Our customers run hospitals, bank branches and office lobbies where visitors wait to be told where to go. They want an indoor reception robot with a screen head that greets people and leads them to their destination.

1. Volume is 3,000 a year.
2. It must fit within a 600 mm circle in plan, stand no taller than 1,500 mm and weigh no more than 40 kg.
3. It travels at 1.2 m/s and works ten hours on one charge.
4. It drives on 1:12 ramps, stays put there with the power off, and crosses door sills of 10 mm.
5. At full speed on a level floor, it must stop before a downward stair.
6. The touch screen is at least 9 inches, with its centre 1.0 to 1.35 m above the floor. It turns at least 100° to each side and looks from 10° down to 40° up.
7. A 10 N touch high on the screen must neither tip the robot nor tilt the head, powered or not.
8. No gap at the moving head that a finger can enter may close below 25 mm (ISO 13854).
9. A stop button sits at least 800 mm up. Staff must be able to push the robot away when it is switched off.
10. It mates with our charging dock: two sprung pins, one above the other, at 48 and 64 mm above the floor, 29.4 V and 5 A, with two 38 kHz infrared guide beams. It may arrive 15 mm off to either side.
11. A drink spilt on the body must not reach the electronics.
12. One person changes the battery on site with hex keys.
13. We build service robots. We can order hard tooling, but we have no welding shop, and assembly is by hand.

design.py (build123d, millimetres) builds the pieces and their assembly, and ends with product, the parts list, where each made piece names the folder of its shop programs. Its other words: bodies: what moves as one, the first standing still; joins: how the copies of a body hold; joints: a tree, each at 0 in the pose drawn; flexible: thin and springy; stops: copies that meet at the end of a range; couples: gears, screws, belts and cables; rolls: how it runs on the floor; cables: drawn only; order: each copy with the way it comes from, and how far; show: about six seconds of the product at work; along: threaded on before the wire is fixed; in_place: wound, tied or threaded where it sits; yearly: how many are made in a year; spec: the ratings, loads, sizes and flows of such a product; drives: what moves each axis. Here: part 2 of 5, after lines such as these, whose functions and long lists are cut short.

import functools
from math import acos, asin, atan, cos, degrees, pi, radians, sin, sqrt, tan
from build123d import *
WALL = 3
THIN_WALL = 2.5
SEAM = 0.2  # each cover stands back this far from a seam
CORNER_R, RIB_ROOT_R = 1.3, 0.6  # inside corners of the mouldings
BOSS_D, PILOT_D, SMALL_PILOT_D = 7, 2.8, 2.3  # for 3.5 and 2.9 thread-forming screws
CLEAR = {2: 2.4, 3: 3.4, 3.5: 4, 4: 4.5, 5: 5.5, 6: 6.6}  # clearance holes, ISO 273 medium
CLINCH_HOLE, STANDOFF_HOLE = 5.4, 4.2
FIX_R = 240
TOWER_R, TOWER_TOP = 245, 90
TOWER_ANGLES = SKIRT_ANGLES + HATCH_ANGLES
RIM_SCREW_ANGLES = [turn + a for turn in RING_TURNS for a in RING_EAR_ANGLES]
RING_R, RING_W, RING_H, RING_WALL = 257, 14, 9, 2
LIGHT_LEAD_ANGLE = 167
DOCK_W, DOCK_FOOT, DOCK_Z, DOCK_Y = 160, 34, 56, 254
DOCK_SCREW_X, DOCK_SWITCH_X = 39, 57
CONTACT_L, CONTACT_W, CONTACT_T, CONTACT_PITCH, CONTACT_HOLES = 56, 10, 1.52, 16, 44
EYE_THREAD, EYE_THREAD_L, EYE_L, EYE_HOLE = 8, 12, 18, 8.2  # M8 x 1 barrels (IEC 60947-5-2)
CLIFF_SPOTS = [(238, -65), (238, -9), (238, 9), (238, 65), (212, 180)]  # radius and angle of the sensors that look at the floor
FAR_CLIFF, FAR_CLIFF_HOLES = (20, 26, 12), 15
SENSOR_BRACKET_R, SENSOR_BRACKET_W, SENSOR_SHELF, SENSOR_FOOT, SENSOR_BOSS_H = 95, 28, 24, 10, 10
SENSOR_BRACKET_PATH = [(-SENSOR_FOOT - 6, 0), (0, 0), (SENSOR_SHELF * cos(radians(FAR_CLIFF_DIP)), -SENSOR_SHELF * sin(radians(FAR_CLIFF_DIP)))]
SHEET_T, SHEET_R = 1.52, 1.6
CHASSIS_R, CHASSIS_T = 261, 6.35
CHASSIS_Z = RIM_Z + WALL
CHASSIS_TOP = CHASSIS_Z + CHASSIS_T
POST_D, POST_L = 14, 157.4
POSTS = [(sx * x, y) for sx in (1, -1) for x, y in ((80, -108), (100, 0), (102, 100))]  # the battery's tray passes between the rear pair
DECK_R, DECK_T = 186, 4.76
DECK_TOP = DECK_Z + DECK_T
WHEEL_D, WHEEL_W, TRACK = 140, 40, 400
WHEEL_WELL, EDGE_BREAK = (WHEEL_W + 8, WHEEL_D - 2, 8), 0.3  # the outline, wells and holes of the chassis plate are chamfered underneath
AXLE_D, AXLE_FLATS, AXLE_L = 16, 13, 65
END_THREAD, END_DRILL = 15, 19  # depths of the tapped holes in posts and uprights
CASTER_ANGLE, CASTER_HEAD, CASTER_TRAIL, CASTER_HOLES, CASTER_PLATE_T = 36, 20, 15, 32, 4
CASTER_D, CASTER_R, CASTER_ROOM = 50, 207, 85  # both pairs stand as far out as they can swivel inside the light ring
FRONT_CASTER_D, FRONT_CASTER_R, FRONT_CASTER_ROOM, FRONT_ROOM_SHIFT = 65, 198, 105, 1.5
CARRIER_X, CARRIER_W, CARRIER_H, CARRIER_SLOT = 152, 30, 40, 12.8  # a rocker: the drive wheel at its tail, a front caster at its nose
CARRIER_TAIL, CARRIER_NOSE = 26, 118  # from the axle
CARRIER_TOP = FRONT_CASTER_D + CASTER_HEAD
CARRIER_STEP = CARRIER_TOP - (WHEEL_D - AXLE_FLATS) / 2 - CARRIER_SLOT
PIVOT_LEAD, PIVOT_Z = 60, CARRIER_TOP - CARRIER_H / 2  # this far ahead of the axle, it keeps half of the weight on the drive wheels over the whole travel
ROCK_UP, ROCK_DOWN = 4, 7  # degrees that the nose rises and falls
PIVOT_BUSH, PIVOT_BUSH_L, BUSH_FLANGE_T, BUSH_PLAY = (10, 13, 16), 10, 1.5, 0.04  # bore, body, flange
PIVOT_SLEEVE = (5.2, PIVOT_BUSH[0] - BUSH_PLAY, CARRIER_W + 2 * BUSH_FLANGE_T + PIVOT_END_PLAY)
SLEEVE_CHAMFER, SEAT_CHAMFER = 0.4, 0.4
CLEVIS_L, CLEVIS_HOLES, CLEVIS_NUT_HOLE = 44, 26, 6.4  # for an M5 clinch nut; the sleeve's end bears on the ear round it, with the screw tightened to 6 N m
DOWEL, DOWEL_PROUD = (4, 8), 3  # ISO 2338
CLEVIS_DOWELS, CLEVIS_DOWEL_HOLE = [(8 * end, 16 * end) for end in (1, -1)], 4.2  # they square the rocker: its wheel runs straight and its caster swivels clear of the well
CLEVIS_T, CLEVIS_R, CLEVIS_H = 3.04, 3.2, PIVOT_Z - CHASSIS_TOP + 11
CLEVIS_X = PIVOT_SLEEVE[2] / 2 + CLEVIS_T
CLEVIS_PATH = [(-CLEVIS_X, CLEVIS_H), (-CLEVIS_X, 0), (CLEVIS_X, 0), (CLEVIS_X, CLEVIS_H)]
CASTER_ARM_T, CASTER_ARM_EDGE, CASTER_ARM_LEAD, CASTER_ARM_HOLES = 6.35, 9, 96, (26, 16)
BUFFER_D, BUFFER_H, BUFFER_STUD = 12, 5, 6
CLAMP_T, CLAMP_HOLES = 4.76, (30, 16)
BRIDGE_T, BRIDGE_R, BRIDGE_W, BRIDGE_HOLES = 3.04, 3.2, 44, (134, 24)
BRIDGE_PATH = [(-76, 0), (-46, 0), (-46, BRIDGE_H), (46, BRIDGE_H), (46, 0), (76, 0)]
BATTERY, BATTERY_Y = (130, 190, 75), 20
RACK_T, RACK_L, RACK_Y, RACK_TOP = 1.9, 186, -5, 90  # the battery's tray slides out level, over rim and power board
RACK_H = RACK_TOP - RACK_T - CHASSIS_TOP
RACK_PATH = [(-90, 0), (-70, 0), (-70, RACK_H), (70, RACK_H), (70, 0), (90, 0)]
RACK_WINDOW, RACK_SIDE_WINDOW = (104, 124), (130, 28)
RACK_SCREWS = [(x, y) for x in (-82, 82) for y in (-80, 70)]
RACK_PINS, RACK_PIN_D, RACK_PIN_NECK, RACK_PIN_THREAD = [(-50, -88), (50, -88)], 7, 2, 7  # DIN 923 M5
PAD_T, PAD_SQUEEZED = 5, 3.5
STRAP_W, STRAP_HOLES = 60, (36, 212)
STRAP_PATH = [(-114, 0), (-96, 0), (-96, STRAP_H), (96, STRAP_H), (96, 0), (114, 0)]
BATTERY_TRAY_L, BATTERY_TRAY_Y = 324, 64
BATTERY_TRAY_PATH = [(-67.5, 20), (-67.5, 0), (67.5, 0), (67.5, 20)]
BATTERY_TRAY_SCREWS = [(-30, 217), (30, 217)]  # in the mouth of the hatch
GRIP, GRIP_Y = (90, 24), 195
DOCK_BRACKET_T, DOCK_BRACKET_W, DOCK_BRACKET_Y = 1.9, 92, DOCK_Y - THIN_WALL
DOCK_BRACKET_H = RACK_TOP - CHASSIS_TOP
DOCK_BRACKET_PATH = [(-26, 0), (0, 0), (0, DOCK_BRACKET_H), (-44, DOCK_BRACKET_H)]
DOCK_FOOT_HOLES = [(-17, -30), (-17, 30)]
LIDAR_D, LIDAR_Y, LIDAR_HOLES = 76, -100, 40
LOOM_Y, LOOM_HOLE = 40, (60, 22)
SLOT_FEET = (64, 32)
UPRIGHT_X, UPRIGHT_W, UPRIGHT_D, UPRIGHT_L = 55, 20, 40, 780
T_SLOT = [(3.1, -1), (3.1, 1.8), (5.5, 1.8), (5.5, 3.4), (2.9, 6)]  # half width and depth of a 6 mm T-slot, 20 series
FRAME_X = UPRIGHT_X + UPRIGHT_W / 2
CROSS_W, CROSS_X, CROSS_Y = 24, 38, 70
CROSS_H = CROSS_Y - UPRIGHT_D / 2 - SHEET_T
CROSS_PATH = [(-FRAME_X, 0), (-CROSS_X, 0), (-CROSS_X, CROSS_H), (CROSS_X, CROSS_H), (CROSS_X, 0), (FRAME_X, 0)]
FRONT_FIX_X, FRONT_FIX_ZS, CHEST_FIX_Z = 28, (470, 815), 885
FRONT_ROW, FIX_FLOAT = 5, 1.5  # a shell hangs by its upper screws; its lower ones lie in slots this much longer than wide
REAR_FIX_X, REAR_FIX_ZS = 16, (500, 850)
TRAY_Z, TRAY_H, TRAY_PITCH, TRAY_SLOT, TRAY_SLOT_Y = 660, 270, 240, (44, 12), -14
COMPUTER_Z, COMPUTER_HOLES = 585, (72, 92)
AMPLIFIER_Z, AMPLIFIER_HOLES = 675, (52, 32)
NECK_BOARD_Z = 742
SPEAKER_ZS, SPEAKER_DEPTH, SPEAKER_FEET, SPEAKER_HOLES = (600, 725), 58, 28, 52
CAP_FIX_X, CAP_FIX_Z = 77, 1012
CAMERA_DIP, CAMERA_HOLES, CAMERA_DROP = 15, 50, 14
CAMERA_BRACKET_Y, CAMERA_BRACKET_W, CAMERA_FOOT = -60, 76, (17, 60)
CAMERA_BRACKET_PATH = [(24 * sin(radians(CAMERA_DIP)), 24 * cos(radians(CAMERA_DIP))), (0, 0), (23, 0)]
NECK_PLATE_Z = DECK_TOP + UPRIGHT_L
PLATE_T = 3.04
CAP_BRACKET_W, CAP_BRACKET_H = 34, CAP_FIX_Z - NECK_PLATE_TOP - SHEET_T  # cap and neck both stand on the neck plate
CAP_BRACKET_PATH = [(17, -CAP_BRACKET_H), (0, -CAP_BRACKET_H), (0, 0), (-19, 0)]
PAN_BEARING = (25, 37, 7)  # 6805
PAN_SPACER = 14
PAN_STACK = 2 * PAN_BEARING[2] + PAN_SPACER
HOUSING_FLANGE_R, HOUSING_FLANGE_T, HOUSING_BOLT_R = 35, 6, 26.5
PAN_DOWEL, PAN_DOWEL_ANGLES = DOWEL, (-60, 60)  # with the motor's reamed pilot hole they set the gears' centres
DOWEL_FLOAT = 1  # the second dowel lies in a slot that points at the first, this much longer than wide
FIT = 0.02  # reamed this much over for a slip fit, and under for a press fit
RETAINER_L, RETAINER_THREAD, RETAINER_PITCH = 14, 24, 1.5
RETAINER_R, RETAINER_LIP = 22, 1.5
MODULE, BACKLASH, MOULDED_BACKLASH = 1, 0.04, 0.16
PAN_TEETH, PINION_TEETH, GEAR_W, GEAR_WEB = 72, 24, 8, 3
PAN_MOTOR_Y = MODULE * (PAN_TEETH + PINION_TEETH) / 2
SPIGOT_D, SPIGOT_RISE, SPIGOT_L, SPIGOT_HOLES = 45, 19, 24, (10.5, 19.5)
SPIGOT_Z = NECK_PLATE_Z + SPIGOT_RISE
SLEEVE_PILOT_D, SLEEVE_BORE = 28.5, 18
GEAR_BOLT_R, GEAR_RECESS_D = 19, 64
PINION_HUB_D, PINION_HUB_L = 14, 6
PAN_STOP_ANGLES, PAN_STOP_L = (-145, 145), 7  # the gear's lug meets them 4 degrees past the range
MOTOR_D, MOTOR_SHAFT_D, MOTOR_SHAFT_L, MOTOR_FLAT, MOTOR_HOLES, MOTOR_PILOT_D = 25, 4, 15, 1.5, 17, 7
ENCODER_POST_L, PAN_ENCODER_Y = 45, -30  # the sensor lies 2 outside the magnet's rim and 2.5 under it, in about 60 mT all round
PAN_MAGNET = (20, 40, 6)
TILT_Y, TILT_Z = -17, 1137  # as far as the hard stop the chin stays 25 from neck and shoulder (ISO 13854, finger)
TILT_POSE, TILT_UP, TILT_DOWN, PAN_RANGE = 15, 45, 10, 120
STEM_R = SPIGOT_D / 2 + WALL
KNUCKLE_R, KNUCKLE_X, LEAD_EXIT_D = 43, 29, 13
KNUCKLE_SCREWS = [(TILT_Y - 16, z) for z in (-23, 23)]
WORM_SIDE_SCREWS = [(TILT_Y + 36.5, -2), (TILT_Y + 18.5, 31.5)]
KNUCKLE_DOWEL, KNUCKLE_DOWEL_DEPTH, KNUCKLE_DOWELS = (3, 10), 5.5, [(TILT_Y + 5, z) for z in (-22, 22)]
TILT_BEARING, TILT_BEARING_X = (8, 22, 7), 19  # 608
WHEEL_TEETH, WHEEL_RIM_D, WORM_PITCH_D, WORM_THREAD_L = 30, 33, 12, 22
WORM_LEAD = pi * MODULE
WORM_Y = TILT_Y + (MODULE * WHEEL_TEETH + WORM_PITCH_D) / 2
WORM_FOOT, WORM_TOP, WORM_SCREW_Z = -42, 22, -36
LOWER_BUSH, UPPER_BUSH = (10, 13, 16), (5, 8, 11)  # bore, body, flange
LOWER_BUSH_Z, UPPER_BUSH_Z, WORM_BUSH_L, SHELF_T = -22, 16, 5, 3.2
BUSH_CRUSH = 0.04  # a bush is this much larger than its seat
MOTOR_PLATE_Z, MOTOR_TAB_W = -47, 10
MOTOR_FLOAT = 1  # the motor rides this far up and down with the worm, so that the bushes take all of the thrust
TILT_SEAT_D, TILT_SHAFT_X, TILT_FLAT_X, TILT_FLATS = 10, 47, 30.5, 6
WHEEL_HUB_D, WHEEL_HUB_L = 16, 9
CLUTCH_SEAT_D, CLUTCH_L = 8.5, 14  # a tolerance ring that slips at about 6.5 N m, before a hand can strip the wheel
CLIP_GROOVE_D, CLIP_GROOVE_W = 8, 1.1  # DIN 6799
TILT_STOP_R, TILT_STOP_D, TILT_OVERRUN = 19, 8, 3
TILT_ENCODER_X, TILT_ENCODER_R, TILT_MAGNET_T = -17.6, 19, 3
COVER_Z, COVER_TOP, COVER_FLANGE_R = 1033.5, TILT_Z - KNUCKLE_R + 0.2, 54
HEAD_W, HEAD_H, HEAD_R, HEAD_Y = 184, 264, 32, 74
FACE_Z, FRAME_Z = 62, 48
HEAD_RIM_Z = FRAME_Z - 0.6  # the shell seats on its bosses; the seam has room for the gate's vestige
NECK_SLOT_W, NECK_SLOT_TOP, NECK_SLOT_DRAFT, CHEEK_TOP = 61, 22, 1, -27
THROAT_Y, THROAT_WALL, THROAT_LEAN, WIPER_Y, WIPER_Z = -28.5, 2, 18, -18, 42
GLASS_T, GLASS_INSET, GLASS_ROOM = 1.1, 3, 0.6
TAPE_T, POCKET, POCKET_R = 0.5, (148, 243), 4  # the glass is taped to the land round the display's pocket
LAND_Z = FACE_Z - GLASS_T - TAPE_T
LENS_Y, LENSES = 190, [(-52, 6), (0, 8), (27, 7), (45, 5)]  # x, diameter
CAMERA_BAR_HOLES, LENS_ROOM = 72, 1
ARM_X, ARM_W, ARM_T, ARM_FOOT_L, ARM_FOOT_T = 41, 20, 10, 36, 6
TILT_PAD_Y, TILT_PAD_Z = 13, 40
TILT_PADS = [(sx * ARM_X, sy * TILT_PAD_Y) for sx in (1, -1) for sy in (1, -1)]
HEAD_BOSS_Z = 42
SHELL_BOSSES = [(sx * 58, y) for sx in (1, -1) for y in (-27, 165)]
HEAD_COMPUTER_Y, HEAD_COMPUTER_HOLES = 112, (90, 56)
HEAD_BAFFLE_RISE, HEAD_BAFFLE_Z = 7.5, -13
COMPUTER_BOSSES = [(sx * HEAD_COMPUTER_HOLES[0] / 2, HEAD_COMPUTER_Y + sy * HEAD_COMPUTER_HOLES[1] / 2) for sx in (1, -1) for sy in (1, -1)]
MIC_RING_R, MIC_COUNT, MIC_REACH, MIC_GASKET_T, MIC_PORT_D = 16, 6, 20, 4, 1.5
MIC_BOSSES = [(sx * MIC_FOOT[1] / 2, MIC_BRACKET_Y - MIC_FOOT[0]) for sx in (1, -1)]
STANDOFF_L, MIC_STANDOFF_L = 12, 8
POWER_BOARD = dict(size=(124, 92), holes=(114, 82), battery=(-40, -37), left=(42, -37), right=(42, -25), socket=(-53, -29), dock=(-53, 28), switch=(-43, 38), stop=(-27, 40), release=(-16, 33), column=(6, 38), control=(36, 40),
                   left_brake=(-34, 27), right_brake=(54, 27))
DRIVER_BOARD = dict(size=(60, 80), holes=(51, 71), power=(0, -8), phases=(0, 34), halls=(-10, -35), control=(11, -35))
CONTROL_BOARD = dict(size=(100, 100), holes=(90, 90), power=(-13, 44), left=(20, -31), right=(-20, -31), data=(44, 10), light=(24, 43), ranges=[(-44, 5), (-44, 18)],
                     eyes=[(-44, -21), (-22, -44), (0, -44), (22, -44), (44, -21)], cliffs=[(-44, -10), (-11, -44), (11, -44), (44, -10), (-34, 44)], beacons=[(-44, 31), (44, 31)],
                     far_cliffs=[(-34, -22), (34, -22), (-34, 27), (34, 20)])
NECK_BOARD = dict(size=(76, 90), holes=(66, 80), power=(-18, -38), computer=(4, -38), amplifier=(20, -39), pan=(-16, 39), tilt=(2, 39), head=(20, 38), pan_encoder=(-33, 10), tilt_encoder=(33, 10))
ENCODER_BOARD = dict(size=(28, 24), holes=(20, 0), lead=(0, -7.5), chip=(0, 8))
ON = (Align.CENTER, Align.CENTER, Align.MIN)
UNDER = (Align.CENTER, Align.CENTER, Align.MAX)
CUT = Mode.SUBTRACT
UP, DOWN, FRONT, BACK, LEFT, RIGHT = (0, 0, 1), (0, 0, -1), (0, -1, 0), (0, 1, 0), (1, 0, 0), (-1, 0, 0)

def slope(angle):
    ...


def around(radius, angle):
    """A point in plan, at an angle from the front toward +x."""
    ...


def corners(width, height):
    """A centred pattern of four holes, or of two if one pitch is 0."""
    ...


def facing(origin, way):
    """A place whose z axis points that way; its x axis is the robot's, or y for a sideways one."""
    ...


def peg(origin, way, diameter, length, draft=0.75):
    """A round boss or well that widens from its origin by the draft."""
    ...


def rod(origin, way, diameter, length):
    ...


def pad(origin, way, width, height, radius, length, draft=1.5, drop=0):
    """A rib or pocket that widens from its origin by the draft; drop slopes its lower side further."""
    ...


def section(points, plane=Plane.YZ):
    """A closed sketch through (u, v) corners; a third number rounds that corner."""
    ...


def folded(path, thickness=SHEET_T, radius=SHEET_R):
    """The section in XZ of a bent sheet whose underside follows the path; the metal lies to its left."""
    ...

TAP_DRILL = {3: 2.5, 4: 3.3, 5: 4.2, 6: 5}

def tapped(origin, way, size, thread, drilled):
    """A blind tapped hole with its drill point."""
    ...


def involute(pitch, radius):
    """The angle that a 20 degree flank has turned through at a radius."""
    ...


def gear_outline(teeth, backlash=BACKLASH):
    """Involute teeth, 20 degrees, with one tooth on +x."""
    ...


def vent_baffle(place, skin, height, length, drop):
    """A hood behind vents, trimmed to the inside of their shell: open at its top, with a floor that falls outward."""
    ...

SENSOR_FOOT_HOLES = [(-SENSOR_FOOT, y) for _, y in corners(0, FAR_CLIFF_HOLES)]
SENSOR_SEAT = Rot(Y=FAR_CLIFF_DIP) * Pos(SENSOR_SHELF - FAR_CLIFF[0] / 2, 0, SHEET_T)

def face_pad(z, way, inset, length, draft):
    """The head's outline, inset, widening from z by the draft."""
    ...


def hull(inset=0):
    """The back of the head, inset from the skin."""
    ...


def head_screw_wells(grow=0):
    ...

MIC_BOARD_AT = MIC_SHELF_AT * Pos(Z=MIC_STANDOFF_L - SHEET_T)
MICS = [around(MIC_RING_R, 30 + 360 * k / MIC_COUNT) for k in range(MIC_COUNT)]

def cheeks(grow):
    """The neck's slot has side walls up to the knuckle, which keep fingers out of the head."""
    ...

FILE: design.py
def head_moulding():
    with BuildPart() as shell:
        add(hull())
        add(hull(THIN_WALL), mode=CUT)
        add(cheeks(THIN_WALL) & hull(THIN_WALL / 2))
        fillet([edge for edge in shell.edges(Select.NEW) if edge.center().Z < FRAME_Z - 1], CORNER_R)
        split(bisect_by=Plane.XY.offset(HEAD_RIM_Z), keep=Keep.BOTTOM)
        add([well & hull(THIN_WALL / 2) for well in head_screw_wells(THIN_WALL)])
        fillet(shell.edges(Select.NEW), CORNER_R)
        add(head_screw_wells(), mode=CUT)
        add([rod((x, y, HEAD_BOSS_Z), DOWN, CLEAR[3], 5) for x, y in SHELL_BOSSES], mode=CUT)
        add(pad((0, NECK_SLOT_TOP - 50, FRAME_Z), DOWN, NECK_SLOT_W, 100, 6, 100, NECK_SLOT_DRAFT), mode=CUT)
        with BuildSketch():  # vents behind the computer
            with Locations([(0, HEAD_COMPUTER_Y + 7 * row) for row in range(-3, 4)]):
                SlotOverall(60, 2.5)
        extrude(amount=-50, mode=CUT)
    return shell.part


def make_head_shell():
    with BuildPart() as shell:
        add(head_moulding())
        add([MIC_BOARD_AT * rod((x, y, 0), UP, MIC_PORT_D, 15) for x, y in MICS], mode=CUT)
    return shell.part


def make_head_baffle():
    """Its floor is steep enough to drain with the head bowed."""
    return vent_baffle(Pos(0, HEAD_COMPUTER_Y + HEAD_BAFFLE_RISE, HEAD_BAFFLE_Z) * Rot(Y=180), hull(THIN_WALL), 45, 30, 10)


SMALL_BOSSES = SHELL_BOSSES + COMPUTER_BOSSES + MIC_BOSSES


def land_cores():
    """Hollows in the back of the frame, under the glass's land."""
    depth, inset = LAND_Z - THIN_WALL - FRAME_Z, 5
    inner, outer = POCKET[1] / 2 + THIN_WALL, HEAD_H / 2 - inset
    sides = face_pad(FRAME_Z, UP, inset, depth, -3) - pad((0, HEAD_Y, FRAME_Z), UP, POCKET[0] + 2 * THIN_WALL, HEAD_H, 0, depth, 3)
    reach, chin = HEAD_W / 2 - HEAD_R + inset, NECK_SLOT_W / 2 + WALL
    ends = [(0, 1, 2 * reach), *[(x, -1, reach - chin) for x, _ in corners(reach + chin, 0)]]
    return [*sides.solids(), *[pad((x, HEAD_Y + end * (inner + outer) / 2, FRAME_Z), UP, width, outer - inner, 1.4, depth, -3) for x, end, width in ends]]


def throat(grow=0):
    """The hollow behind the chin: its floor leans further than the head can bow, and stays more than 25 from the neck."""
    return Pos(0, THROAT_Y, FRAME_Z) * Rot(X=-THROAT_LEAN) * pad((0, -15, grow), DOWN, NECK_SLOT_W + 2 * grow, 60, 0, 20, 3)


def head_casting():
    floor = FRAME_Z + THIN_WALL
    with BuildPart() as frame:
        add(face_pad(FRAME_Z, UP, 0, FACE_Z - FRAME_Z, -2))
        fillet(frame.edges().group_by(Axis.Z)[-1], 1)
        add(pad((0, HEAD_Y, floor), UP, *POCKET, POCKET_R, 15, 3), mode=CUT)
        fillet([e for e in frame.edges() if abs(e.center().Z - floor) < 0.01], 1)
        add(face_pad(LAND_Z, UP, GLASS_INSET - GLASS_ROOM, 2, 5), mode=CUT)
        add(land_cores(), mode=CUT)
        add(face_pad(FRAME_Z, DOWN, THIN_WALL + SEAM, 2.5, -6) - face_pad(FRAME_Z, DOWN, THIN_WALL + 2.2, 2.5, 6)
            - pad((0, CHEEK_TOP, FRAME_Z), DOWN, NECK_SLOT_W + 2 * WALL, 80, 0, 2.5, 6))  # centres the shell
        add(throat(THROAT_WALL) & face_pad(FRAME_Z, UP, WALL, LAND_Z - FRAME_Z, -2))
        add(throat(), mode=CUT)
        add(pad((0, WIPER_Y, WIPER_Z), UP, NECK_SLOT_W, THIN_WALL, 1, FRAME_Z - WIPER_Z, 2.5))  # shuts the gap to the knuckle
        add([peg((x, y, HEAD_BOSS_Z), UP, 6, FRAME_Z - HEAD_BOSS_Z, 2.5) for x, y in SMALL_BOSSES])
        add([pad((x, -4, TILT_PAD_Z + 1), UP, THIN_WALL, 84, 1, FRAME_Z - TILT_PAD_Z - 1, 2.5) for x in (-ARM_X, ARM_X)])  # ribs over the arms
        add([peg((x, y, TILT_PAD_Z), UP, 8.5, FRAME_Z - TILT_PAD_Z, 2.5) for x, y in TILT_PADS])
        add([peg((x, y, TILT_PAD_Z), UP, 3.2, 7, -2.8) for x, y in TILT_PADS], mode=CUT)
        for x, y, width, height in ((-40, 57, 60, 30), (40, 57, 60, 30), (0, HEAD_COMPUTER_Y, 66, 44), (0, 158, 60, 12)):  # windows for leads
            add(pad((x, y, FRAME_Z), UP, width, height, 5, 4, 6), mode=CUT)
    return frame.part


def make_head_frame():
    floor = FRAME_Z + THIN_WALL
    with BuildPart() as frame:
        add(head_casting())
        add([rod((x, y, floor), DOWN, 3, 15) for x, y in SMALL_BOSSES], mode=CUT)
        add([rod((x, y, floor), DOWN, 4, 15) for x, y in TILT_PADS], mode=CUT)
        add([rod((x, LENS_Y, floor), DOWN, CLEAR[2], 5) for x, _ in corners(CAMERA_BAR_HOLES, 0)], mode=CUT)
    return frame.part


# ================================================================ Chassis and running gear
CASTER_SEATS = [Rot(Z=180 - side * CASTER_ANGLE) * Pos(Y=-CASTER_R) for side in (1, -1)]
FRONT_CASTER_SEATS = [Rot(Z=side * CASTER_ANGLE) * Pos(Y=-FRONT_CASTER_R) for side in (1, -1)]
CARRIERS_AT = [Pos(side * CARRIER_X, 0, CARRIER_TOP) * Rot(Z=-90) for side in (1, -1)]
CLEVISES_AT = [Pos(side * CARRIER_X, -PIVOT_LEAD, CHASSIS_TOP) * Rot(Z=turn) for side, turn in ((1, 0), (-1, 180))]
CASTER_ARM_SCREWS = [(x + CASTER_ARM_LEAD, y) for x, y in corners(*CASTER_ARM_HOLES)]
BUFFER_GAP = CARRIER_TOP - CARRIER_H - CHASSIS_TOP - BUFFER_H
BUFFERS = [(side * CARRIER_X, end * (BUFFER_GAP / slope(angle) - CARRIER_H / 2 * slope(angle / 2) - BUFFER_D / 2) - PIVOT_LEAD) for side in (1, -1) for end, angle in ((1, ROCK_UP), (-1, ROCK_DOWN))]
BOARD_Z = CHASSIS_Z + STANDOFF_L
POWER_AT = Pos(0, 134, BOARD_Z) * Rot(Z=180)  # fuses and battery plug toward the hatch
DRIVERS_AT = [Pos(x, -141, BOARD_Z) for x in (32, -32)]
CONTROL_AT = Pos(Z=BOARD_Z)
DOCK_BRACKET_AT = Pos(0, DOCK_BRACKET_Y, CHASSIS_TOP) * Rot(Z=90)
CLIFFS_AT = [facing((*around(*spot), CHASSIS_Z), DOWN) for spot in CLIFF_SPOTS]
STRAP_STUDS = [(x, y + BATTERY_Y) for x, y in corners(*STRAP_HOLES)]


def pattern(places, points, z=0):
    """The points of a hole pattern, on each of the places."""
    return [place * Pos(x, y, z) for place in places for x, y in points]


def plan(places):
    return [(p.position.X, p.position.Y) for p in places]


def pierce(points, diameter):
    """Round holes in the open sketch."""
    with Locations(points):
        Circle(diameter / 2, mode=CUT)


LOW_BOARD_HOLES = pattern([POWER_AT], corners(*POWER_BOARD["holes"])) + pattern(DRIVERS_AT, corners(*DRIVER_BOARD["holes"])) + pattern([CONTROL_AT], corners(*CONTROL_BOARD["holes"]))
LIDAR_SCREWS = [(x, y + LIDAR_Y) for x, y in corners(LIDAR_HOLES, LIDAR_HOLES)]
UPRIGHT_SCREWS = corners(2 * UPRIGHT_X, UPRIGHT_D / 2)
CASTER_WELLS = [(plan(CASTER_SEATS), CASTER_ROOM), ([(x, y + FRONT_ROOM_SHIFT) for x, y in plan(FRONT_CASTER_SEATS)], FRONT_CASTER_ROOM)]
CHASSIS_M4 = [*[around(FIX_R, angle) for angle in RIM_SCREW_ANGLES], *plan(pattern([DOCK_BRACKET_AT], DOCK_FOOT_HOLES)), *plan(pattern(CASTER_SEATS, corners(*BRIDGE_HOLES))), *RACK_SCREWS, *BUFFERS]
CHASSIS_M6 = plan(pattern(CLEVISES_AT, corners(0, CLEVIS_HOLES)))
CHASSIS_DOWELS = plan(pattern(CLEVISES_AT, CLEVIS_DOWELS))


def make_chassis_plate():
    with BuildPart() as plate:
        with BuildSketch():
            Circle(CHASSIS_R)
            with Locations(corners(TRACK, 0)):
                RectangleRounded(*WHEEL_WELL, mode=CUT)
            for points, diameter in CASTER_WELLS:
                pierce(points, diameter)
            pierce(plan(CLIFFS_AT), EYE_HOLE)
            pierce([around(TOWER_R, angle) for angle in TOWER_ANGLES], 18)
            pierce([around(RING_R, LIGHT_LEAD_ANGLE)], 16)
            pierce(CHASSIS_M4, 4)
            pierce(POSTS, CLEAR[6])
            pierce(CHASSIS_M6, 6)
            pierce(CHASSIS_DOWELS, DOWEL[0] - FIT)
            pierce(plan(LOW_BOARD_HOLES), STANDOFF_HOLE)
        extrude(amount=CHASSIS_T)
    return plate.part


def make_deck():
    with BuildPart() as plate:
        with BuildSketch():
            Circle(DECK_R)
            with Locations((0, LOOM_Y)):
                SlotOverall(*LOOM_HOLE, mode=CUT)
            pierce(POSTS, CLEAR[6])
            pierce(UPRIGHT_SCREWS, CLEAR[5])
            pierce(LIDAR_SCREWS, CLEAR[3])
            pierce(corners(*SLOT_FEET), 4)
        extrude(amount=DECK_T)
    return plate.part


def make_caster_bridge():
    with BuildPart() as bridge:
        extrude(folded(BRIDGE_PATH, BRIDGE_T, BRIDGE_R), amount=BRIDGE_W / 2, both=True)
        with Locations(corners(*BRIDGE_HOLES)):
            Hole(CLEAR[4] / 2)
        with Locations(corners(CASTER_HOLES, CASTER_HOLES)):
            Hole(CLEAR[5] / 2)
    return bridge.part


def make_post():
    with BuildPart() as bar:
        Cylinder(POST_D / 2, POST_L, align=ON)
        chamfer(bar.edges().filter_by(GeomType.CIRCLE), 0.5)
        add([tapped((0, 0, 0), UP, 6, END_THREAD, END_DRILL), tapped((0, 0, POST_L), DOWN, 6, END_THREAD, END_DRILL)], mode=CUT)
    return bar.part


CLAMP_THREAD, CLAMP_DRILL = 13, 17


def make_wheel_carrier():
    with BuildPart() as carrier:
        with Locations(((CARRIER_NOSE - CARRIER_TAIL) / 2, 0)):
            Box(CARRIER_NOSE + CARRIER_TAIL, CARRIER_W, CARRIER_H, align=UNDER)
        Box(2 * CARRIER_TAIL, CARRIER_W, CARRIER_STEP, align=UNDER, mode=CUT)
        Box(AXLE_D + 0.1, CARRIER_W, CARRIER_STEP + CARRIER_SLOT, align=UNDER, mode=CUT)
        with Locations([facing((PIVOT_LEAD, side * CARRIER_W / 2, -CARRIER_H / 2), (0, side, 0)) for side in (1, -1)]):
            CounterSinkHole(PIVOT_BUSH[1] / 2, PIVOT_BUSH[1] / 2 + SEAT_CHAMFER, counter_sink_angle=90)
        for points, z in ((corners(*CLAMP_HOLES), -CARRIER_STEP), (CASTER_ARM_SCREWS, 0)):
            add([tapped((x, y, z), DOWN, 5, CLAMP_THREAD, CLAMP_DRILL) for x, y in points], mode=CUT)
    return carrier.part


def make_caster_arm():
    """Drawn about the left caster's swivel; the right one is the same plate, turned over."""
    swivel = corners(CASTER_HOLES, CASTER_HOLES)
    root = plan(pattern([FRONT_CASTER_SEATS[0].inverse() * CARRIERS_AT[0]], CASTER_ARM_SCREWS))
    with BuildPart() as arm:
        with BuildSketch():
            Polygon(swivel[1], swivel[0], swivel[2], root[3], root[1], root[0], align=None)
            offset(amount=CASTER_ARM_EDGE)
            pierce(swivel + root, CLEAR[5])
        extrude(amount=CASTER_ARM_T)
    return arm.part


def make_clevis():
    with BuildPart() as clevis:
        extrude(folded(CLEVIS_PATH, CLEVIS_T, CLEVIS_R), amount=CLEVIS_L / 2, both=True)
        fillet(clevis.edges().filter_by(Axis.X).group_by(Axis.Z)[-1], 10)
        with Locations(corners(0, CLEVIS_HOLES)):
            Hole(CLEAR[6] / 2)
        with Locations(CLEVIS_DOWELS):
            Hole(CLEVIS_DOWEL_HOLE / 2)
        add([rod((0, 0, PIVOT_Z - CHASSIS_TOP), way, diameter, CLEVIS_X) for way, diameter in ((LEFT, CLEVIS_NUT_HOLE), (RIGHT, CLEAR[5]))], mode=CUT)
    return clevis.part


def make_pivot_sleeve():
    """Clamped between the ears of the clevis; the rocker's bushes turn on it."""
    bore, outside, length = PIVOT_SLEEVE
    with BuildPart() as sleeve:
        Cylinder(outside / 2, length, align=ON)
        chamfer(sleeve.edges().filter_by(GeomType.CIRCLE), SLEEVE_CHAMFER)
        Hole(bore / 2)
    return sleeve.part


def make_axle_clamp():
    with BuildPart() as plate:
        with BuildSketch():
            RectangleRounded(48, CARRIER_W + 2, 3)
            pierce(corners(*CLAMP_HOLES), CLEAR[5])
        extrude(amount=CLAMP_T)
    return plate.part


def ring(bore, outside, length):
    with BuildPart() as part:
        Cylinder(outside / 2, length, align=ON)
        Hole(bore / 2)
    return part.part


def make_battery_rack():
    with BuildPart() as rack:
        extrude(folded(RACK_PATH, RACK_T), amount=RACK_L / 2, both=True)
        for points, diameter in ((RACK_SCREWS, CLEAR[4]), (RACK_PINS, CLEAR[5])):
            with Locations([(x, y - RACK_Y) for x, y in points]):
                Hole(diameter / 2)
        with BuildSketch():  # over the controller's plugs
            RectangleRounded(*RACK_WINDOW, 8)
        extrude(amount=RACK_TOP, mode=CUT)
        with BuildSketch(Plane(facing((0, 0, RACK_H / 2), LEFT))):  # for its leads
            RectangleRounded(*RACK_SIDE_WINDOW, 8)
        extrude(amount=RACK_L, both=True, mode=CUT)
    return rack.part


def make_battery_tray():
    """A drawer: its forked front slides under the heads of the rack's pins, and two screws hold its handle."""
    front, fork = -BATTERY_TRAY_L / 2, RACK_PIN_D + 0.4
    with BuildPart() as tray:
        extrude(folded(BATTERY_TRAY_PATH), amount=BATTERY_TRAY_L / 2, both=True)
        for points, diameter in ((STRAP_STUDS, 4), (BATTERY_TRAY_SCREWS, CLEAR[4] + 0.5)):
            with Locations([(x, y - BATTERY_TRAY_Y) for x, y in points]):
                Hole(diameter / 2)
        with BuildSketch():
            with Locations((0, GRIP_Y - BATTERY_TRAY_Y)):
                SlotOverall(*GRIP)
            for x, y in RACK_PINS:
                with Locations((x, front)):
                    SlotCenterToCenter(2 * (y - BATTERY_TRAY_Y - front) + 1, fork, rotation=90)
                    RegularPolygon(fork, 4)  # lead-in
        extrude(amount=SHEET_T, mode=CUT)
    return tray.part


def make_battery_strap():
    with BuildPart() as strap:
        extrude(folded(STRAP_PATH), amount=STRAP_W / 2, both=True)
        with Locations(corners(*STRAP_HOLES[::-1])):
            Hole(CLEAR[4] / 2)
    return strap.part


def make_battery_pad():
    with BuildPart() as mat:
        with BuildSketch():
            RectangleRounded(BATTERY[0] - 6, BATTERY[1] - 6, 6)
        extrude(amount=PAD_T)
    return mat.part


def make_dock_bracket():
    with BuildPart() as bracket:
        extrude(folded(DOCK_BRACKET_PATH, DOCK_BRACKET_T), amount=DOCK_BRACKET_W / 2, both=True)
        with Locations(DOCK_FOOT_HOLES):
            Hole(CLEAR[4] / 2)
        add([rod((x, y, DOCK_BRACKET_H), DOWN, 10, DOCK_BRACKET_T) for x, y in DOCK_FOOT_HOLES], mode=CUT)  # for the driver
        with Locations([(y - DOCK_BRACKET_Y, x) for x, y in BATTERY_TRAY_SCREWS]):
            Hole(CLINCH_HOLE / 2)
        with BuildSketch(Plane(facing((0, 0, DOCK_Z - CHASSIS_TOP), RIGHT))):
            RectangleRounded(58, 26, 3)
            with Locations(corners(2 * DOCK_SCREW_X, 0)):
                Circle(CLINCH_HOLE / 2)
        extrude(amount=DOCK_BRACKET_T, mode=CUT)
    return bracket.part


def make_dock_contact():
    with BuildPart() as contact:
        with BuildSketch():
            RectangleRounded(CONTACT_L, CONTACT_W, 3)
            pierce(corners(CONTACT_HOLES, 0), CLEAR[3])
        extrude(amount=CONTACT_T)
    return contact.part


# ================================================================ Column frame
def upright_section():
    """20 x 40 profile with four T-slots, closed narrow faces, two screw ports and a hollow middle."""
    slot = section([(x, -y) for x, y in T_SLOT] + [(-x, -y) for x, y in T_SLOT[::-1]], Plane.XY)
    ports = corners(0, UPRIGHT_D / 2)
    with BuildSketch() as sketch:
        RectangleRounded(UPRIGHT_W, UPRIGHT_D, 1.5)
        for x, y in ports:
            for turn in (90, -90):
                add(Pos(x, y) * Rot(Z=turn) * Pos(Y=UPRIGHT_W / 2) * slot, mode=CUT)
        pierce(ports, TAP_DRILL[5])
        add(section([(7.5, -2.5), (7.5, 2.5), (5.3, 2.5), (2.3, 5.5), (-2.3, 5.5), (-5.3, 2.5), (-7.5, 2.5), (-7.5, -2.5), (-5.3, -2.5), (-2.3, -5.5), (2.3, -5.5), (5.3, -2.5)], Plane.XY), mode=CUT)
    return sketch.sketch


UPRIGHT_TAPS = [*[(-1, z) for z in (*FRONT_FIX_ZS, CHEST_FIX_Z)], *[(1, z) for z in (*REAR_FIX_ZS, TRAY_Z - TRAY_PITCH / 2, TRAY_Z + TRAY_PITCH / 2)]]  # face and height: they place brackets and tray
UPRIGHT_THREAD, UPRIGHT_DRILL = 8, 10


def make_upright():
    with BuildPart() as upright:
        extrude(upright_section(), amount=UPRIGHT_L)
        for z, way in ((0, UP), (UPRIGHT_L, DOWN)):
            add([rod((x, y, z), way, 5, END_THREAD) for x, y in corners(0, UPRIGHT_D / 2)], mode=CUT)
        add([tapped((0, face * UPRIGHT_D / 2, z - DECK_TOP), (0, -face, 0), 4, UPRIGHT_THREAD, UPRIGHT_DRILL) for face, z in UPRIGHT_TAPS], mode=CUT)
    return upright.part


def make_cross_bracket():
    with BuildPart() as bracket:
        extrude(folded(CROSS_PATH), amount=CROSS_W / 2, both=True)
        for x, diameter in ((UPRIGHT_X, CLEAR[4]), (REAR_FIX_X, CLINCH_HOLE)):
            with Locations(corners(2 * x, 0)):
                Hole(diameter / 2)
        with BuildSketch(Plane.XY.offset(CROSS_H)):
            with Locations(corners(2 * FRONT_FIX_X, 0)):
                with Locations((0, FRONT_ROW)):
                    Circle(CLEAR[3.5] / 2)
                with Locations((0, -FRONT_ROW)):
                    SlotCenterToCenter(FIX_FLOAT, CLEAR[3.5], rotation=90)
        extrude(amount=SHEET_T, mode=CUT)
    return bracket.part


def on_tray(z, points):
    return [(x, y + z - TRAY_Z) for x, y in points]


TRAY_SCREWS = corners(2 * UPRIGHT_X, TRAY_PITCH)
TRAY_STANDOFFS = on_tray(COMPUTER_Z, corners(*COMPUTER_HOLES)) + on_tray(AMPLIFIER_Z, corners(*AMPLIFIER_HOLES)) + on_tray(NECK_BOARD_Z, corners(*NECK_BOARD["holes"]))
TRAY_NUTS = [point for z in SPEAKER_ZS for point in on_tray(z, corners(SPEAKER_FEET, 0))]


def make_column_tray():
    with BuildPart() as tray:
        with BuildSketch():
            RectangleRounded(2 * FRAME_X, TRAY_H, 5)
            pierce(TRAY_SCREWS, CLEAR[4])
            pierce(TRAY_STANDOFFS, STANDOFF_HOLE)
            pierce(TRAY_NUTS, CLINCH_HOLE)
            with Locations((0, TRAY_SLOT_Y)):
                SlotOverall(*TRAY_SLOT, mode=CUT)  # speaker leads
        extrude(amount=SHEET_T)
    return tray.part


def speaker_cup(inset=0):
    return peg((0, 0, inset), UP, 56 - 2 * inset, SPEAKER_DEPTH - inset, 1.5)


def make_speaker_box():
    screws = corners(SPEAKER_HOLES, SPEAKER_HOLES)
    with BuildPart() as box:
        add(speaker_cup())
        fillet(box.edges().sort_by(Axis.Z)[0], CORNER_R + THIN_WALL)
        add(pad((0, 0, SPEAKER_DEPTH - THIN_WALL), UP, 66, 66, 7, THIN_WALL))
        add([peg((x, y, SPEAKER_DEPTH - 12), UP, BOSS_D, 10) for x, y in screws])
        add([peg((x, y, SPEAKER_DEPTH), DOWN, PILOT_D, 12, -0.55) for x, y in screws], mode=CUT)
        add(speaker_cup(THIN_WALL), mode=CUT)
        fillet(box.faces().filter_by(Plane.XY).sort_by(Axis.Z)[1].edges(), CORNER_R)
        with Locations(corners(SPEAKER_FEET, 0)):
            Hole(CLEAR[4] / 2)
        add(pad((0, 30, SPEAKER_DEPTH - THIN_WALL), UP, 4, 12, 0, THIN_WALL, 3), mode=CUT)  # the lead's notch
    return box.part

def make_cap_bracket():
    with BuildPart() as bracket:
        extrude(folded(CAP_BRACKET_PATH), amount=CAP_BRACKET_W / 2, both=True)
        with Locations((FRAME_X - CAP_FIX_X, 0)):
            Hole(CLEAR[3.5] / 2)
        with Locations([(FRAME_X - UPRIGHT_X, y) for _, y in corners(0, UPRIGHT_D / 2)]):
            Hole(CLEAR[5] / 2)
    return bracket.part


def make_sensor_bracket():
    with BuildPart() as bracket:
        extrude(folded(SENSOR_BRACKET_PATH), amount=SENSOR_BRACKET_W / 2, both=True)
        with Locations(SENSOR_FOOT_HOLES):
            Hole(CLEAR[3] / 2)
        add([SENSOR_SEAT * rod((x, y, 0), DOWN, CLEAR[3], SHEET_T) for x, y in corners(0, FAR_CLIFF_HOLES)], mode=CUT)
    return bracket.part


CAMERA_SEAT = Rot(Y=CAMERA_DIP) * facing((0, 0, CAMERA_DROP), RIGHT)
CAMERA_FOOT_HOLES = [(CAMERA_FOOT[0], y) for _, y in corners(0, CAMERA_FOOT[1])]
CAMERA_BRACKET_AT = Plane((0, CAMERA_BRACKET_Y, NECK_PLATE_Z), x_dir=BACK, z_dir=DOWN).location


def make_camera_bracket():
    with BuildPart() as bracket:
        extrude(folded(CAMERA_BRACKET_PATH), amount=CAMERA_BRACKET_W / 2, both=True)
        with Locations(CAMERA_FOOT_HOLES):
            Hole(CLEAR[3] / 2)
        add([CAMERA_SEAT * rod((x, y, 0), DOWN, CLEAR[3], SHEET_T) for x, y in corners(CAMERA_HOLES, 0)], mode=CUT)
    return bracket.part


# ================================================================ Pan joint
HOUSING_SCREWS = [around(HOUSING_BOLT_R, angle) for angle in (0, 90, 180, 270)]
PAN_STOPS = [around(HOUSING_BOLT_R, angle) for angle in PAN_STOP_ANGLES]
PAN_DOWELS = [around(HOUSING_BOLT_R, angle) for angle in PAN_DOWEL_ANGLES]
GEAR_SCREWS = [around(GEAR_BOLT_R, angle) for angle in (45, 135, 225, 315)]
ENCODER_POSTS = [(x, PAN_ENCODER_Y) for x, _ in corners(*ENCODER_BOARD["holes"])]
PAN_MOTOR_SCREWS = [(x, PAN_MOTOR_Y) for x, _ in corners(MOTOR_HOLES, 0)]

# Turned outlines, as (radius, z)
HOUSING_L = PAN_STACK + 3
HOUSING_OUTSIDE = [(HOUSING_FLANGE_R - 0.5, 0), (HOUSING_FLANGE_R, -0.5), (HOUSING_FLANGE_R, -HOUSING_FLANGE_T), (21.5, -HOUSING_FLANGE_T), (21.5, 0.5 - HOUSING_L), (21, -HOUSING_L)]
HOUSING_INSIDE = [(19, 0), (PAN_BEARING[1] / 2, -0.5), (PAN_BEARING[1] / 2, -PAN_STACK), (17, -PAN_STACK), (17, -HOUSING_L)]
SLEEVE_END, SLEEVE_TOP = 0.5 - PAN_STACK - RETAINER_L, SPIGOT_RISE + SPIGOT_L
SLEEVE_OUTSIDE = [(10.8, SLEEVE_END), (RETAINER_THREAD / 2, SLEEVE_END + 1.2), (RETAINER_THREAD / 2, -PAN_STACK - 3), (10.9, -PAN_STACK - 3), (10.9, 1 - PAN_STACK), (12.2, 1 - PAN_STACK),
                  (PAN_BEARING[0] / 2, 1.5 - PAN_STACK), (PAN_BEARING[0] / 2, 0), (SLEEVE_PILOT_D / 2, 0), (SLEEVE_PILOT_D / 2, SPIGOT_RISE), (SPIGOT_D / 2, SPIGOT_RISE), (SPIGOT_D / 2, SLEEVE_TOP - 1), (SPIGOT_D / 2 - 0.6, SLEEVE_TOP)]
SLEEVE_INSIDE = [(16.5, SLEEVE_TOP), (16.5, SPIGOT_RISE + 6), (SLEEVE_BORE / 2 + 3, SPIGOT_RISE + 6), (SLEEVE_BORE / 2, SPIGOT_RISE + 3), (SLEEVE_BORE / 2, SLEEVE_END + 0.8), (SLEEVE_BORE / 2 + 0.8, SLEEVE_END)]
RETAINER_END, MAGNET_SEAT_R = -RETAINER_L - RETAINER_LIP, PAN_MAGNET[1] / 2 + 0.05
RETAINER_OUTSIDE = [(14.25, 0), (14.25, -4), (RETAINER_R, -4), (RETAINER_R, RETAINER_END)]
MAGNET_SEAT = [(MAGNET_SEAT_R + 0.4, RETAINER_END), (MAGNET_SEAT_R, RETAINER_END + 0.4), (MAGNET_SEAT_R, -RETAINER_L)]
RETAINER_KEY_D, RETAINER_KEY_Z, RETAINER_KEY_DEPTH = 4, -8, 3
RETAINER_LOCK = Rot(Z=45) * facing((RETAINER_THREAD / 2, 0, RETAINER_KEY_Z), LEFT)


def make_neck_plate():
    with BuildPart() as plate:
        with BuildSketch():
            RectangleRounded(2 * FRAME_X - 2, 130, 28)
            pierce([(0, 0)], PAN_BEARING[1] - 3)
            pierce([(0, PAN_MOTOR_Y)], MOTOR_PILOT_D + FIT)
            pierce(PAN_DOWELS[:1], PAN_DOWEL[0] + FIT)
            with Locations(PAN_DOWELS[1]):
                SlotCenterToCenter(DOWEL_FLOAT, PAN_DOWEL[0] + FIT, mode=CUT)
            pierce(PAN_MOTOR_SCREWS, CLEAR[3])
            pierce(HOUSING_SCREWS + PAN_STOPS, CLEAR[4])
            pierce(UPRIGHT_SCREWS, CLEAR[5])
            pierce(plan(pattern([CAMERA_BRACKET_AT], CAMERA_FOOT_HOLES)), 3)
        extrude(amount=PLATE_T)
    return plate.part


def make_pan_housing():
    with BuildPart() as housing:
        revolve(section(HOUSING_OUTSIDE + HOUSING_INSIDE[::-1]), Axis.Z)  # seat 37 H7 for two 6805 bearings
        with Locations(HOUSING_SCREWS + PAN_STOPS):
            Hole(4 / 2)
        with Locations(ENCODER_POSTS):
            Hole(3 / 2)
        with Locations(PAN_DOWELS):
            Hole((PAN_DOWEL[0] - FIT) / 2)
    return housing.part


OUTER_SPACER, INNER_SPACER = (33.5, 36.8), (25.2, 28.5)


def make_outer_spacer():
    return ring(*OUTER_SPACER, PAN_SPACER)


def make_inner_spacer():
    return ring(*INNER_SPACER, PAN_SPACER)


def make_neck_sleeve():
    with BuildPart() as sleeve:
        revolve(section(SLEEVE_OUTSIDE + SLEEVE_INSIDE), Axis.Z)
        add([tapped((x, y, SPIGOT_RISE), UP, 3, 6.5, 8.5) for x, y in GEAR_SCREWS], mode=CUT)
        add([rod((-SPIGOT_D, 0, SPIGOT_RISE + z), LEFT, 4, 2 * SPIGOT_D) for z in SPIGOT_HOLES], mode=CUT)
    return sleeve.part


def make_retainer():
    radius = RETAINER_KEY_D / 2
    with BuildPart() as key_hole:  # for a pin spanner
        revolve(section([(0, 0), (radius, 0), (radius, RETAINER_KEY_DEPTH), (0, RETAINER_KEY_DEPTH + radius * slope(31))]), Axis.Z)
    with BuildPart() as nut:
        revolve(section([(RETAINER_THREAD / 2, 0), *RETAINER_OUTSIDE, *MAGNET_SEAT, (RETAINER_THREAD / 2, -RETAINER_L)]), Axis.Z)
        add([Rot(Z=turn) * facing((RETAINER_R, 0, RETAINER_KEY_Z), RIGHT) * key_hole.part for turn in (0, 180)], mode=CUT)
        add(RETAINER_LOCK * rod((0, 0, -1), UP, 4, RETAINER_R), mode=CUT)
    return nut.part


def make_pan_gear():
    with BuildPart() as gear:
        extrude(gear_outline(PAN_TEETH, MOULDED_BACKLASH), amount=GEAR_W, dir=DOWN)
        add(peg((0, 0, -GEAR_WEB), DOWN, GEAR_RECESS_D, GEAR_W, 1), mode=CUT)
        add(pad((0, -HOUSING_BOLT_R, -GEAR_W), UP, 12, 3, 1.4, GEAR_W - GEAR_WEB, 1))  # stop lug
        Hole(SLEEVE_PILOT_D / 2 + 0.05)
        with Locations(GEAR_SCREWS):
            Hole(CLEAR[3] / 2)
    return gear.part


def make_pan_pinion():
    with BuildPart() as pinion:
        extrude(gear_outline(PINION_TEETH), amount=GEAR_W, dir=UP)
        Cylinder(PINION_HUB_D / 2, PINION_HUB_L, align=UNDER)
        Hole(MOTOR_SHAFT_D / 2)
        add(rod((0, 0, -PINION_HUB_L / 2), LEFT, 3, PINION_HUB_D), mode=CUT)
    return pinion.part


# ================================================================ Tilt joint
STEM_FOOT = SPIGOT_Z + 1 - TILT_Z  # the gate's vestige stays clear of the pan gear
STEM_SCREW_ZS = [SPIGOT_Z + z - TILT_Z for z in SPIGOT_HOLES]
TILT_ENCODER_AT = Plane((TILT_ENCODER_X, TILT_Y - TILT_ENCODER_R, 0), x_dir=DOWN, z_dir=LEFT).location
STOP_LEAD = TILT_OVERRUN + degrees(asin((ARM_T + TILT_STOP_D) / 2 / TILT_STOP_R))
TILT_STOPS = [(TILT_Y - TILT_STOP_R * cos(radians(angle)), TILT_STOP_R * sin(radians(angle))) for angle in (TILT_UP + STOP_LEAD, -TILT_DOWN - STOP_LEAD)]


def knuckle(inset=0, foot=STEM_FOOT):
    """The neck's stem and its barrel about the tilt axis, inset from the outside."""
    x, radius = KNUCKLE_X - inset, KNUCKLE_R - inset
    edge = radius - x * slope(1.5)
    with BuildPart() as body:
        revolve(section([(-x, 0), (-x, edge, 6 - inset), (0, radius), (x, edge, 6 - inset), (x, 0)], Plane.XZ.offset(-TILT_Y)), Axis((0, TILT_Y, 0), LEFT))
        add(Rot(Z=90) * rod((0, 0, foot), UP, 2 * (STEM_R - inset), -foot))
    return body.part


def knuckle_wells(grow=0):
    wells = ((KNUCKLE_SCREWS, 7.4 + 1.3 * grow), (WORM_SIDE_SCREWS, 6.2 + 1.1 * grow))
    return [peg((WALL - grow, y, z), LEFT, diameter, KNUCKLE_X - WALL + grow / 2, 0.75) for spots, diameter in wells for y, z in spots]


BUSH_SEATS = [(LOWER_BUSH_Z - BUSH_FLANGE_T - SHELF_T / 2 - 0.1, LOWER_BUSH[1] - BUSH_CRUSH), (UPPER_BUSH_Z + BUSH_FLANGE_T + SHELF_T / 2 + 0.1, UPPER_BUSH[1] - BUSH_CRUSH)]  # height, diameter


def bush_shelf(side, z, seat):
    return pad((0, WORM_Y + 16.5 - seat / 2, z), (side, 0, 0), 40, SHELF_T, 0, KNUCKLE_X, 0.55) & knuckle(WALL / 2)


def dowel_cores(side):
    return [peg((0, y, z), (side, 0, 0), KNUCKLE_DOWEL[0] - 0.5, KNUCKLE_X - WALL, -0.55) for y, z in KNUCKLE_DOWELS]


def lead_exit(grow=0):
    """The head's leads leave the knuckle here."""
    return rod((0, TILT_Y, KNUCKLE_R - 6), UP, LEAD_EXIT_D + grow, 10)


def neck_half(side):
    """What both halves share: bearing seat, dowel holes, shelves for the worm's bushes, stops for the arm, window in which the motor plate floats."""
    way, inner = (side, 0, 0), KNUCKLE_X - WALL
    with BuildPart() as half:
        add(knuckle())
        add(Rot(Z=90) * rod((0, 0, COVER_TOP - TILT_Z - 14), UP, 2 * STEM_R + 1, 3))  # centres the cover
        add(knuckle(WALL, STEM_FOOT - 1), mode=CUT)
        split(bisect_by=Plane.YZ, keep=Keep.TOP if side > 0 else Keep.BOTTOM)
        for z, seat in BUSH_SEATS:
            add(bush_shelf(side, z, seat))
            fillet(half.edges(Select.NEW), RIB_ROOT_R)
            add(rod((0, WORM_Y, z - SHELF_T), UP, seat, 2 * SHELF_T), mode=CUT)
        add([peg((0, y, z), way, BOSS_D, inner + 1, 0.6) for y, z in KNUCKLE_DOWELS])
        fillet(half.edges(Select.NEW), CORNER_R)
        add(dowel_cores(side), mode=CUT)
        add([rod((0, y, z), way, KNUCKLE_DOWEL[0], KNUCKLE_DOWEL_DEPTH) for y, z in KNUCKLE_DOWELS], mode=CUT)
        add(peg((side * TILT_BEARING_X, TILT_Y, 0), way, TILT_BEARING[1] + 5, inner + 1 - TILT_BEARING_X, 1))
        fillet(half.edges(Select.NEW), CORNER_R)
        add(rod((0, TILT_Y, 0), way, TILT_BEARING[1], inner), mode=CUT)  # seat of a 608 bearing
        add(peg((side * TILT_BEARING_X, TILT_Y, 0), way, TILT_BEARING[1] + 1, 1, -45), mode=CUT)
        add(rod((0, TILT_Y, 0), way, 17, KNUCKLE_X), mode=CUT)
        add([peg((side * KNUCKLE_X, y, z), way, TILT_STOP_D, 7, -0.75) for y, z in TILT_STOPS])
        add([peg((side * KNUCKLE_X, y, z), way, 3, 7) for y, z in TILT_STOPS], mode=CUT)
        add(pad((side * 15, 0, MOTOR_PLATE_Z + PLATE_T / 2), way, MOTOR_TAB_W + 0.5, PLATE_T + 2 * MOTOR_FLOAT, 0, 15, 0), mode=CUT)
        for z in STEM_SCREW_ZS:
            add([rod((0, 0, z), way, CLEAR[4], STEM_R), peg((side * (STEM_R - 0.5), 0, z), way, 8.2, 1, 10)], mode=CUT)
        add(lead_exit(), mode=CUT)
    return half.part


def make_left_neck_half():
    with BuildPart() as half:
        add(neck_half(1))
        add([well & knuckle(WALL / 3) for well in knuckle_wells(WALL)])
        fillet([edge for edge in half.edges(Select.NEW) if edge.is_closed], CORNER_R)
        add(knuckle_wells(), mode=CUT)
        add([rod((0, y, z), LEFT, CLEAR[3.5], 5) for y, z in KNUCKLE_SCREWS], mode=CUT)
        add([rod((0, y, z), LEFT, CLEAR[3], 5) for y, z in WORM_SIDE_SCREWS], mode=CUT)
    return half.part


def make_right_neck_half():
    inner = KNUCKLE_X - WALL
    with BuildPart() as half:
        add(neck_half(-1))
        bosses = ((KNUCKLE_SCREWS, BOSS_D, PILOT_D), (WORM_SIDE_SCREWS, 8.5, SMALL_PILOT_D))
        add([peg((0, y, z), RIGHT, boss, inner + 1, 0.6) & knuckle(WALL / 3) for spots, boss, _ in bosses for y, z in spots])
        fillet([edge for edge in half.edges(Select.NEW) if edge.is_closed], CORNER_R)
        add([peg((0, y, z), RIGHT, pilot, inner, -0.55) for spots, _, pilot in bosses for y, z in spots], mode=CUT)
        for hole in pattern([TILT_ENCODER_AT], corners(*ENCODER_BOARD["holes"])):
            add(peg(hole.position, RIGHT, 6, inner + 1 + TILT_ENCODER_X))
            fillet(half.edges(Select.NEW), CORNER_R)
            add(peg(hole.position, RIGHT, SMALL_PILOT_D, 9, -0.55), mode=CUT)
    return half.part


def make_motor_plate():
    with BuildPart() as plate:
        with BuildSketch():
            Circle(SPIGOT_D / 2 - 0.4)
            Rectangle(2 * STEM_R - 2, MOTOR_TAB_W)
            with Locations((0, -MOTOR_TAB_W / 2)):
                Rectangle(60, 30, align=(Align.CENTER, Align.MAX), mode=CUT)  # the head's leads pass in front
            pierce([(0, WORM_Y)], MOTOR_PILOT_D + 0.2)
            pierce([(x, WORM_Y) for x, _ in corners(MOTOR_HOLES, 0)], CLEAR[3])
        extrude(amount=PLATE_T)
    return plate.part


WORM_TIP_R, WORM_ROOT_R = WORM_PITCH_D / 2 + MODULE, WORM_PITCH_D / 2 - 1.25 * MODULE
WORM_ROOT_W = WORM_LEAD / 2 + BACKLASH - 2.5 * MODULE * slope(20)
WORM_NECK_R, WORM_BORE_L = 4.7, 12
WORM_RUN_OUT = WORM_THREAD_L / 2 + WORM_TIP_R - WORM_NECK_R  # both ends of the thread are chamfered to the root, and leave no feather edge
WORM_HUB_R, WORM_JOURNAL_R = LOWER_BUSH[0] / 2 - 0.02, UPPER_BUSH[0] / 2 - 0.02
WORM_OUTSIDE = [(WORM_JOURNAL_R - 0.4, WORM_TOP), (WORM_JOURNAL_R, WORM_TOP - 0.4), (WORM_JOURNAL_R, UPPER_BUSH_Z - 0.05), (WORM_NECK_R, UPPER_BUSH_Z - 0.05), (WORM_NECK_R, WORM_RUN_OUT),
                (WORM_TIP_R, WORM_THREAD_L / 2), (WORM_TIP_R, -WORM_THREAD_L / 2), (WORM_NECK_R, -WORM_RUN_OUT), (WORM_NECK_R, -18), (WORM_TIP_R, -18),
                (WORM_TIP_R, LOWER_BUSH_Z + 0.05), (WORM_HUB_R, LOWER_BUSH_Z + 0.05), (WORM_HUB_R, WORM_FOOT + 0.4), (WORM_HUB_R - 0.4, WORM_FOOT)]


def make_worm():
    """Single start, right-handed; the lead angle of 4.8 degrees holds the head."""
    outer, bore = WORM_TIP_R + 0.3, MOTOR_SHAFT_D / 2
    mouth = WORM_ROOT_W / 2 + (outer - WORM_ROOT_R) * slope(20)
    with BuildPart() as turn:
        with BuildLine():
            Helix(WORM_LEAD, WORM_LEAD, WORM_PITCH_D / 2)
        sweep(section([(WORM_ROOT_R, -WORM_ROOT_W / 2), (outer, -mouth), (outer, mouth), (WORM_ROOT_R, WORM_ROOT_W / 2)], Plane.XZ), is_frenet=True)
    floor = WORM_FOOT + WORM_BORE_L
    with BuildPart() as worm:
        revolve(section([(0, WORM_TOP), *WORM_OUTSIDE, (bore, WORM_FOOT), (bore, floor), (bore - 0.1, floor), (bore - 0.1, floor + 1), (0, floor + 1 + (bore - 0.1) * slope(31))]), Axis.Z)
        for k in range(-5, 5):
            add(Pos(Z=k * WORM_LEAD) * turn.part, mode=CUT)
        add(rod((0, 0, WORM_SCREW_Z), LEFT, 3, 10), mode=CUT)
    return worm.part


WORM_CENTRES, THROAT_R = WORM_Y - TILT_Y, WORM_PITCH_D / 2 - MODULE


def wheel_gap(z):
    """A gap between the wheel's teeth, at z from the middle: it rises round the worm, and turns with its lead."""
    pitch, rise = MODULE * WHEEL_TEETH / 2, WORM_TIP_R - sqrt(WORM_TIP_R**2 - z**2)
    root, turn = pitch - 1.25 * MODULE + rise, z * MODULE / WORM_PITCH_D / pitch
    half = lambda r: (pi * MODULE / 2 + 2 * BACKLASH - 2 * rise * slope(20)) / (2 * pitch) + involute(pitch, r) - involute(pitch, pitch)
    radii = [root + (WHEEL_RIM_D / 2 + 0.2 - root) * k / 5 for k in range(6)]
    flanks = [[Vector(r, 0).rotate(Axis.Z, degrees(pi / WHEEL_TEETH + turn + side * half(r))) for r in radii] for side in (-1, 1)]
    with BuildSketch(Plane.XY.offset(z)) as gap:
        with BuildLine():
            for flank, end in zip(flanks, (0, -1)):
                Spline(flank)
                Line(flanks[0][end], flanks[1][end])
        make_face()
    return gap.sketch.face()


def make_worm_wheel():
    """Throated, so that it bears on the worm along a line. It runs in synthetic gear grease."""
    with BuildPart() as gap:
        loft([wheel_gap((GEAR_W + 0.2) * k / 4) for k in range(-2, 3)])
    with BuildPart() as wheel:
        Cylinder(WHEEL_RIM_D / 2, GEAR_W)
        Torus(WORM_CENTRES, THROAT_R, mode=CUT)
        with PolarLocations(0, WHEEL_TEETH):
            add(gap.part, mode=CUT)
        add(rod((0, 0, GEAR_W / 2), UP, WHEEL_HUB_D, WHEEL_HUB_L))
        Hole(TILT_SEAT_D / 2)
        add(peg((0, 0, -GEAR_W / 2), UP, TILT_SEAT_D + 1, 1, -45), mode=CUT)  # lead-in for the tolerance ring
    return wheel.part


TILT_SHAFT_END = [(3.7, TILT_SHAFT_X), (TILT_BEARING[0] / 2, TILT_SHAFT_X - 0.3), (TILT_BEARING[0] / 2, TILT_BEARING_X), (4.7, TILT_BEARING_X), (TILT_SEAT_D / 2 - 0.01, TILT_BEARING_X - 0.3)]
CLUTCH_X = (WHEEL_HUB_L - CLUTCH_L) / 2
CLIP_XS = (-GEAR_W / 2 - CLIP_GROOVE_W - 0.05, GEAR_W / 2 + WHEEL_HUB_L + 0.05)
ARM_THREAD, ARM_DRILL = 8, 11


def make_tilt_shaft():
    with BuildPart() as shaft:
        revolve(section([(0, TILT_SHAFT_X), *TILT_SHAFT_END, *[(r, -z) for r, z in TILT_SHAFT_END[::-1]], (0, -TILT_SHAFT_X)], Plane.XZ), Axis.Z)
        add(Pos(Z=CLUTCH_X) * ring(CLUTCH_SEAT_D, TILT_SEAT_D + 1, CLUTCH_L), mode=CUT)
        add([Pos(Z=x) * ring(CLIP_GROOVE_D, TILT_SEAT_D + 1, CLIP_GROOVE_W) for x in CLIP_XS], mode=CUT)
        for end in (1, -1):
            with Locations([(side * (TILT_FLATS / 2 + 2), 0, end * (TILT_FLAT_X + ARM_W / 2)) for side in (1, -1)]):
                Box(4, 10, ARM_W, mode=CUT)
            add(rod((-TILT_FLATS, 0, end * ARM_X), LEFT, CLEAR[4], 2 * TILT_FLATS), mode=CUT)
    return shaft.part


def arm_section(plane=Plane.YZ):
    """A tee whose stem stands on the shaft's flat."""
    half = [(ARM_T / 2, TILT_FLATS / 2, 0.5), (ARM_T / 2, TILT_PAD_Z - ARM_FOOT_T, 2), (ARM_FOOT_L / 2, TILT_PAD_Z - ARM_FOOT_T, 0.5), (ARM_FOOT_L / 2, TILT_PAD_Z, 0.5)]
    return section(half + [(-y, z, radius) for y, z, radius in half[::-1]], plane)


def make_tilt_arm():
    with BuildPart() as arm:
        extrude(arm_section(), amount=ARM_W / 2, both=True)
        add(tapped((0, 0, TILT_FLATS / 2), UP, 4, ARM_THREAD, ARM_DRILL), mode=CUT)
        add([rod((x, y, TILT_PAD_Z), DOWN, CLEAR[4], ARM_FOOT_T) for x, y in corners(0, 2 * TILT_PAD_Y)], mode=CUT)
    return arm.part
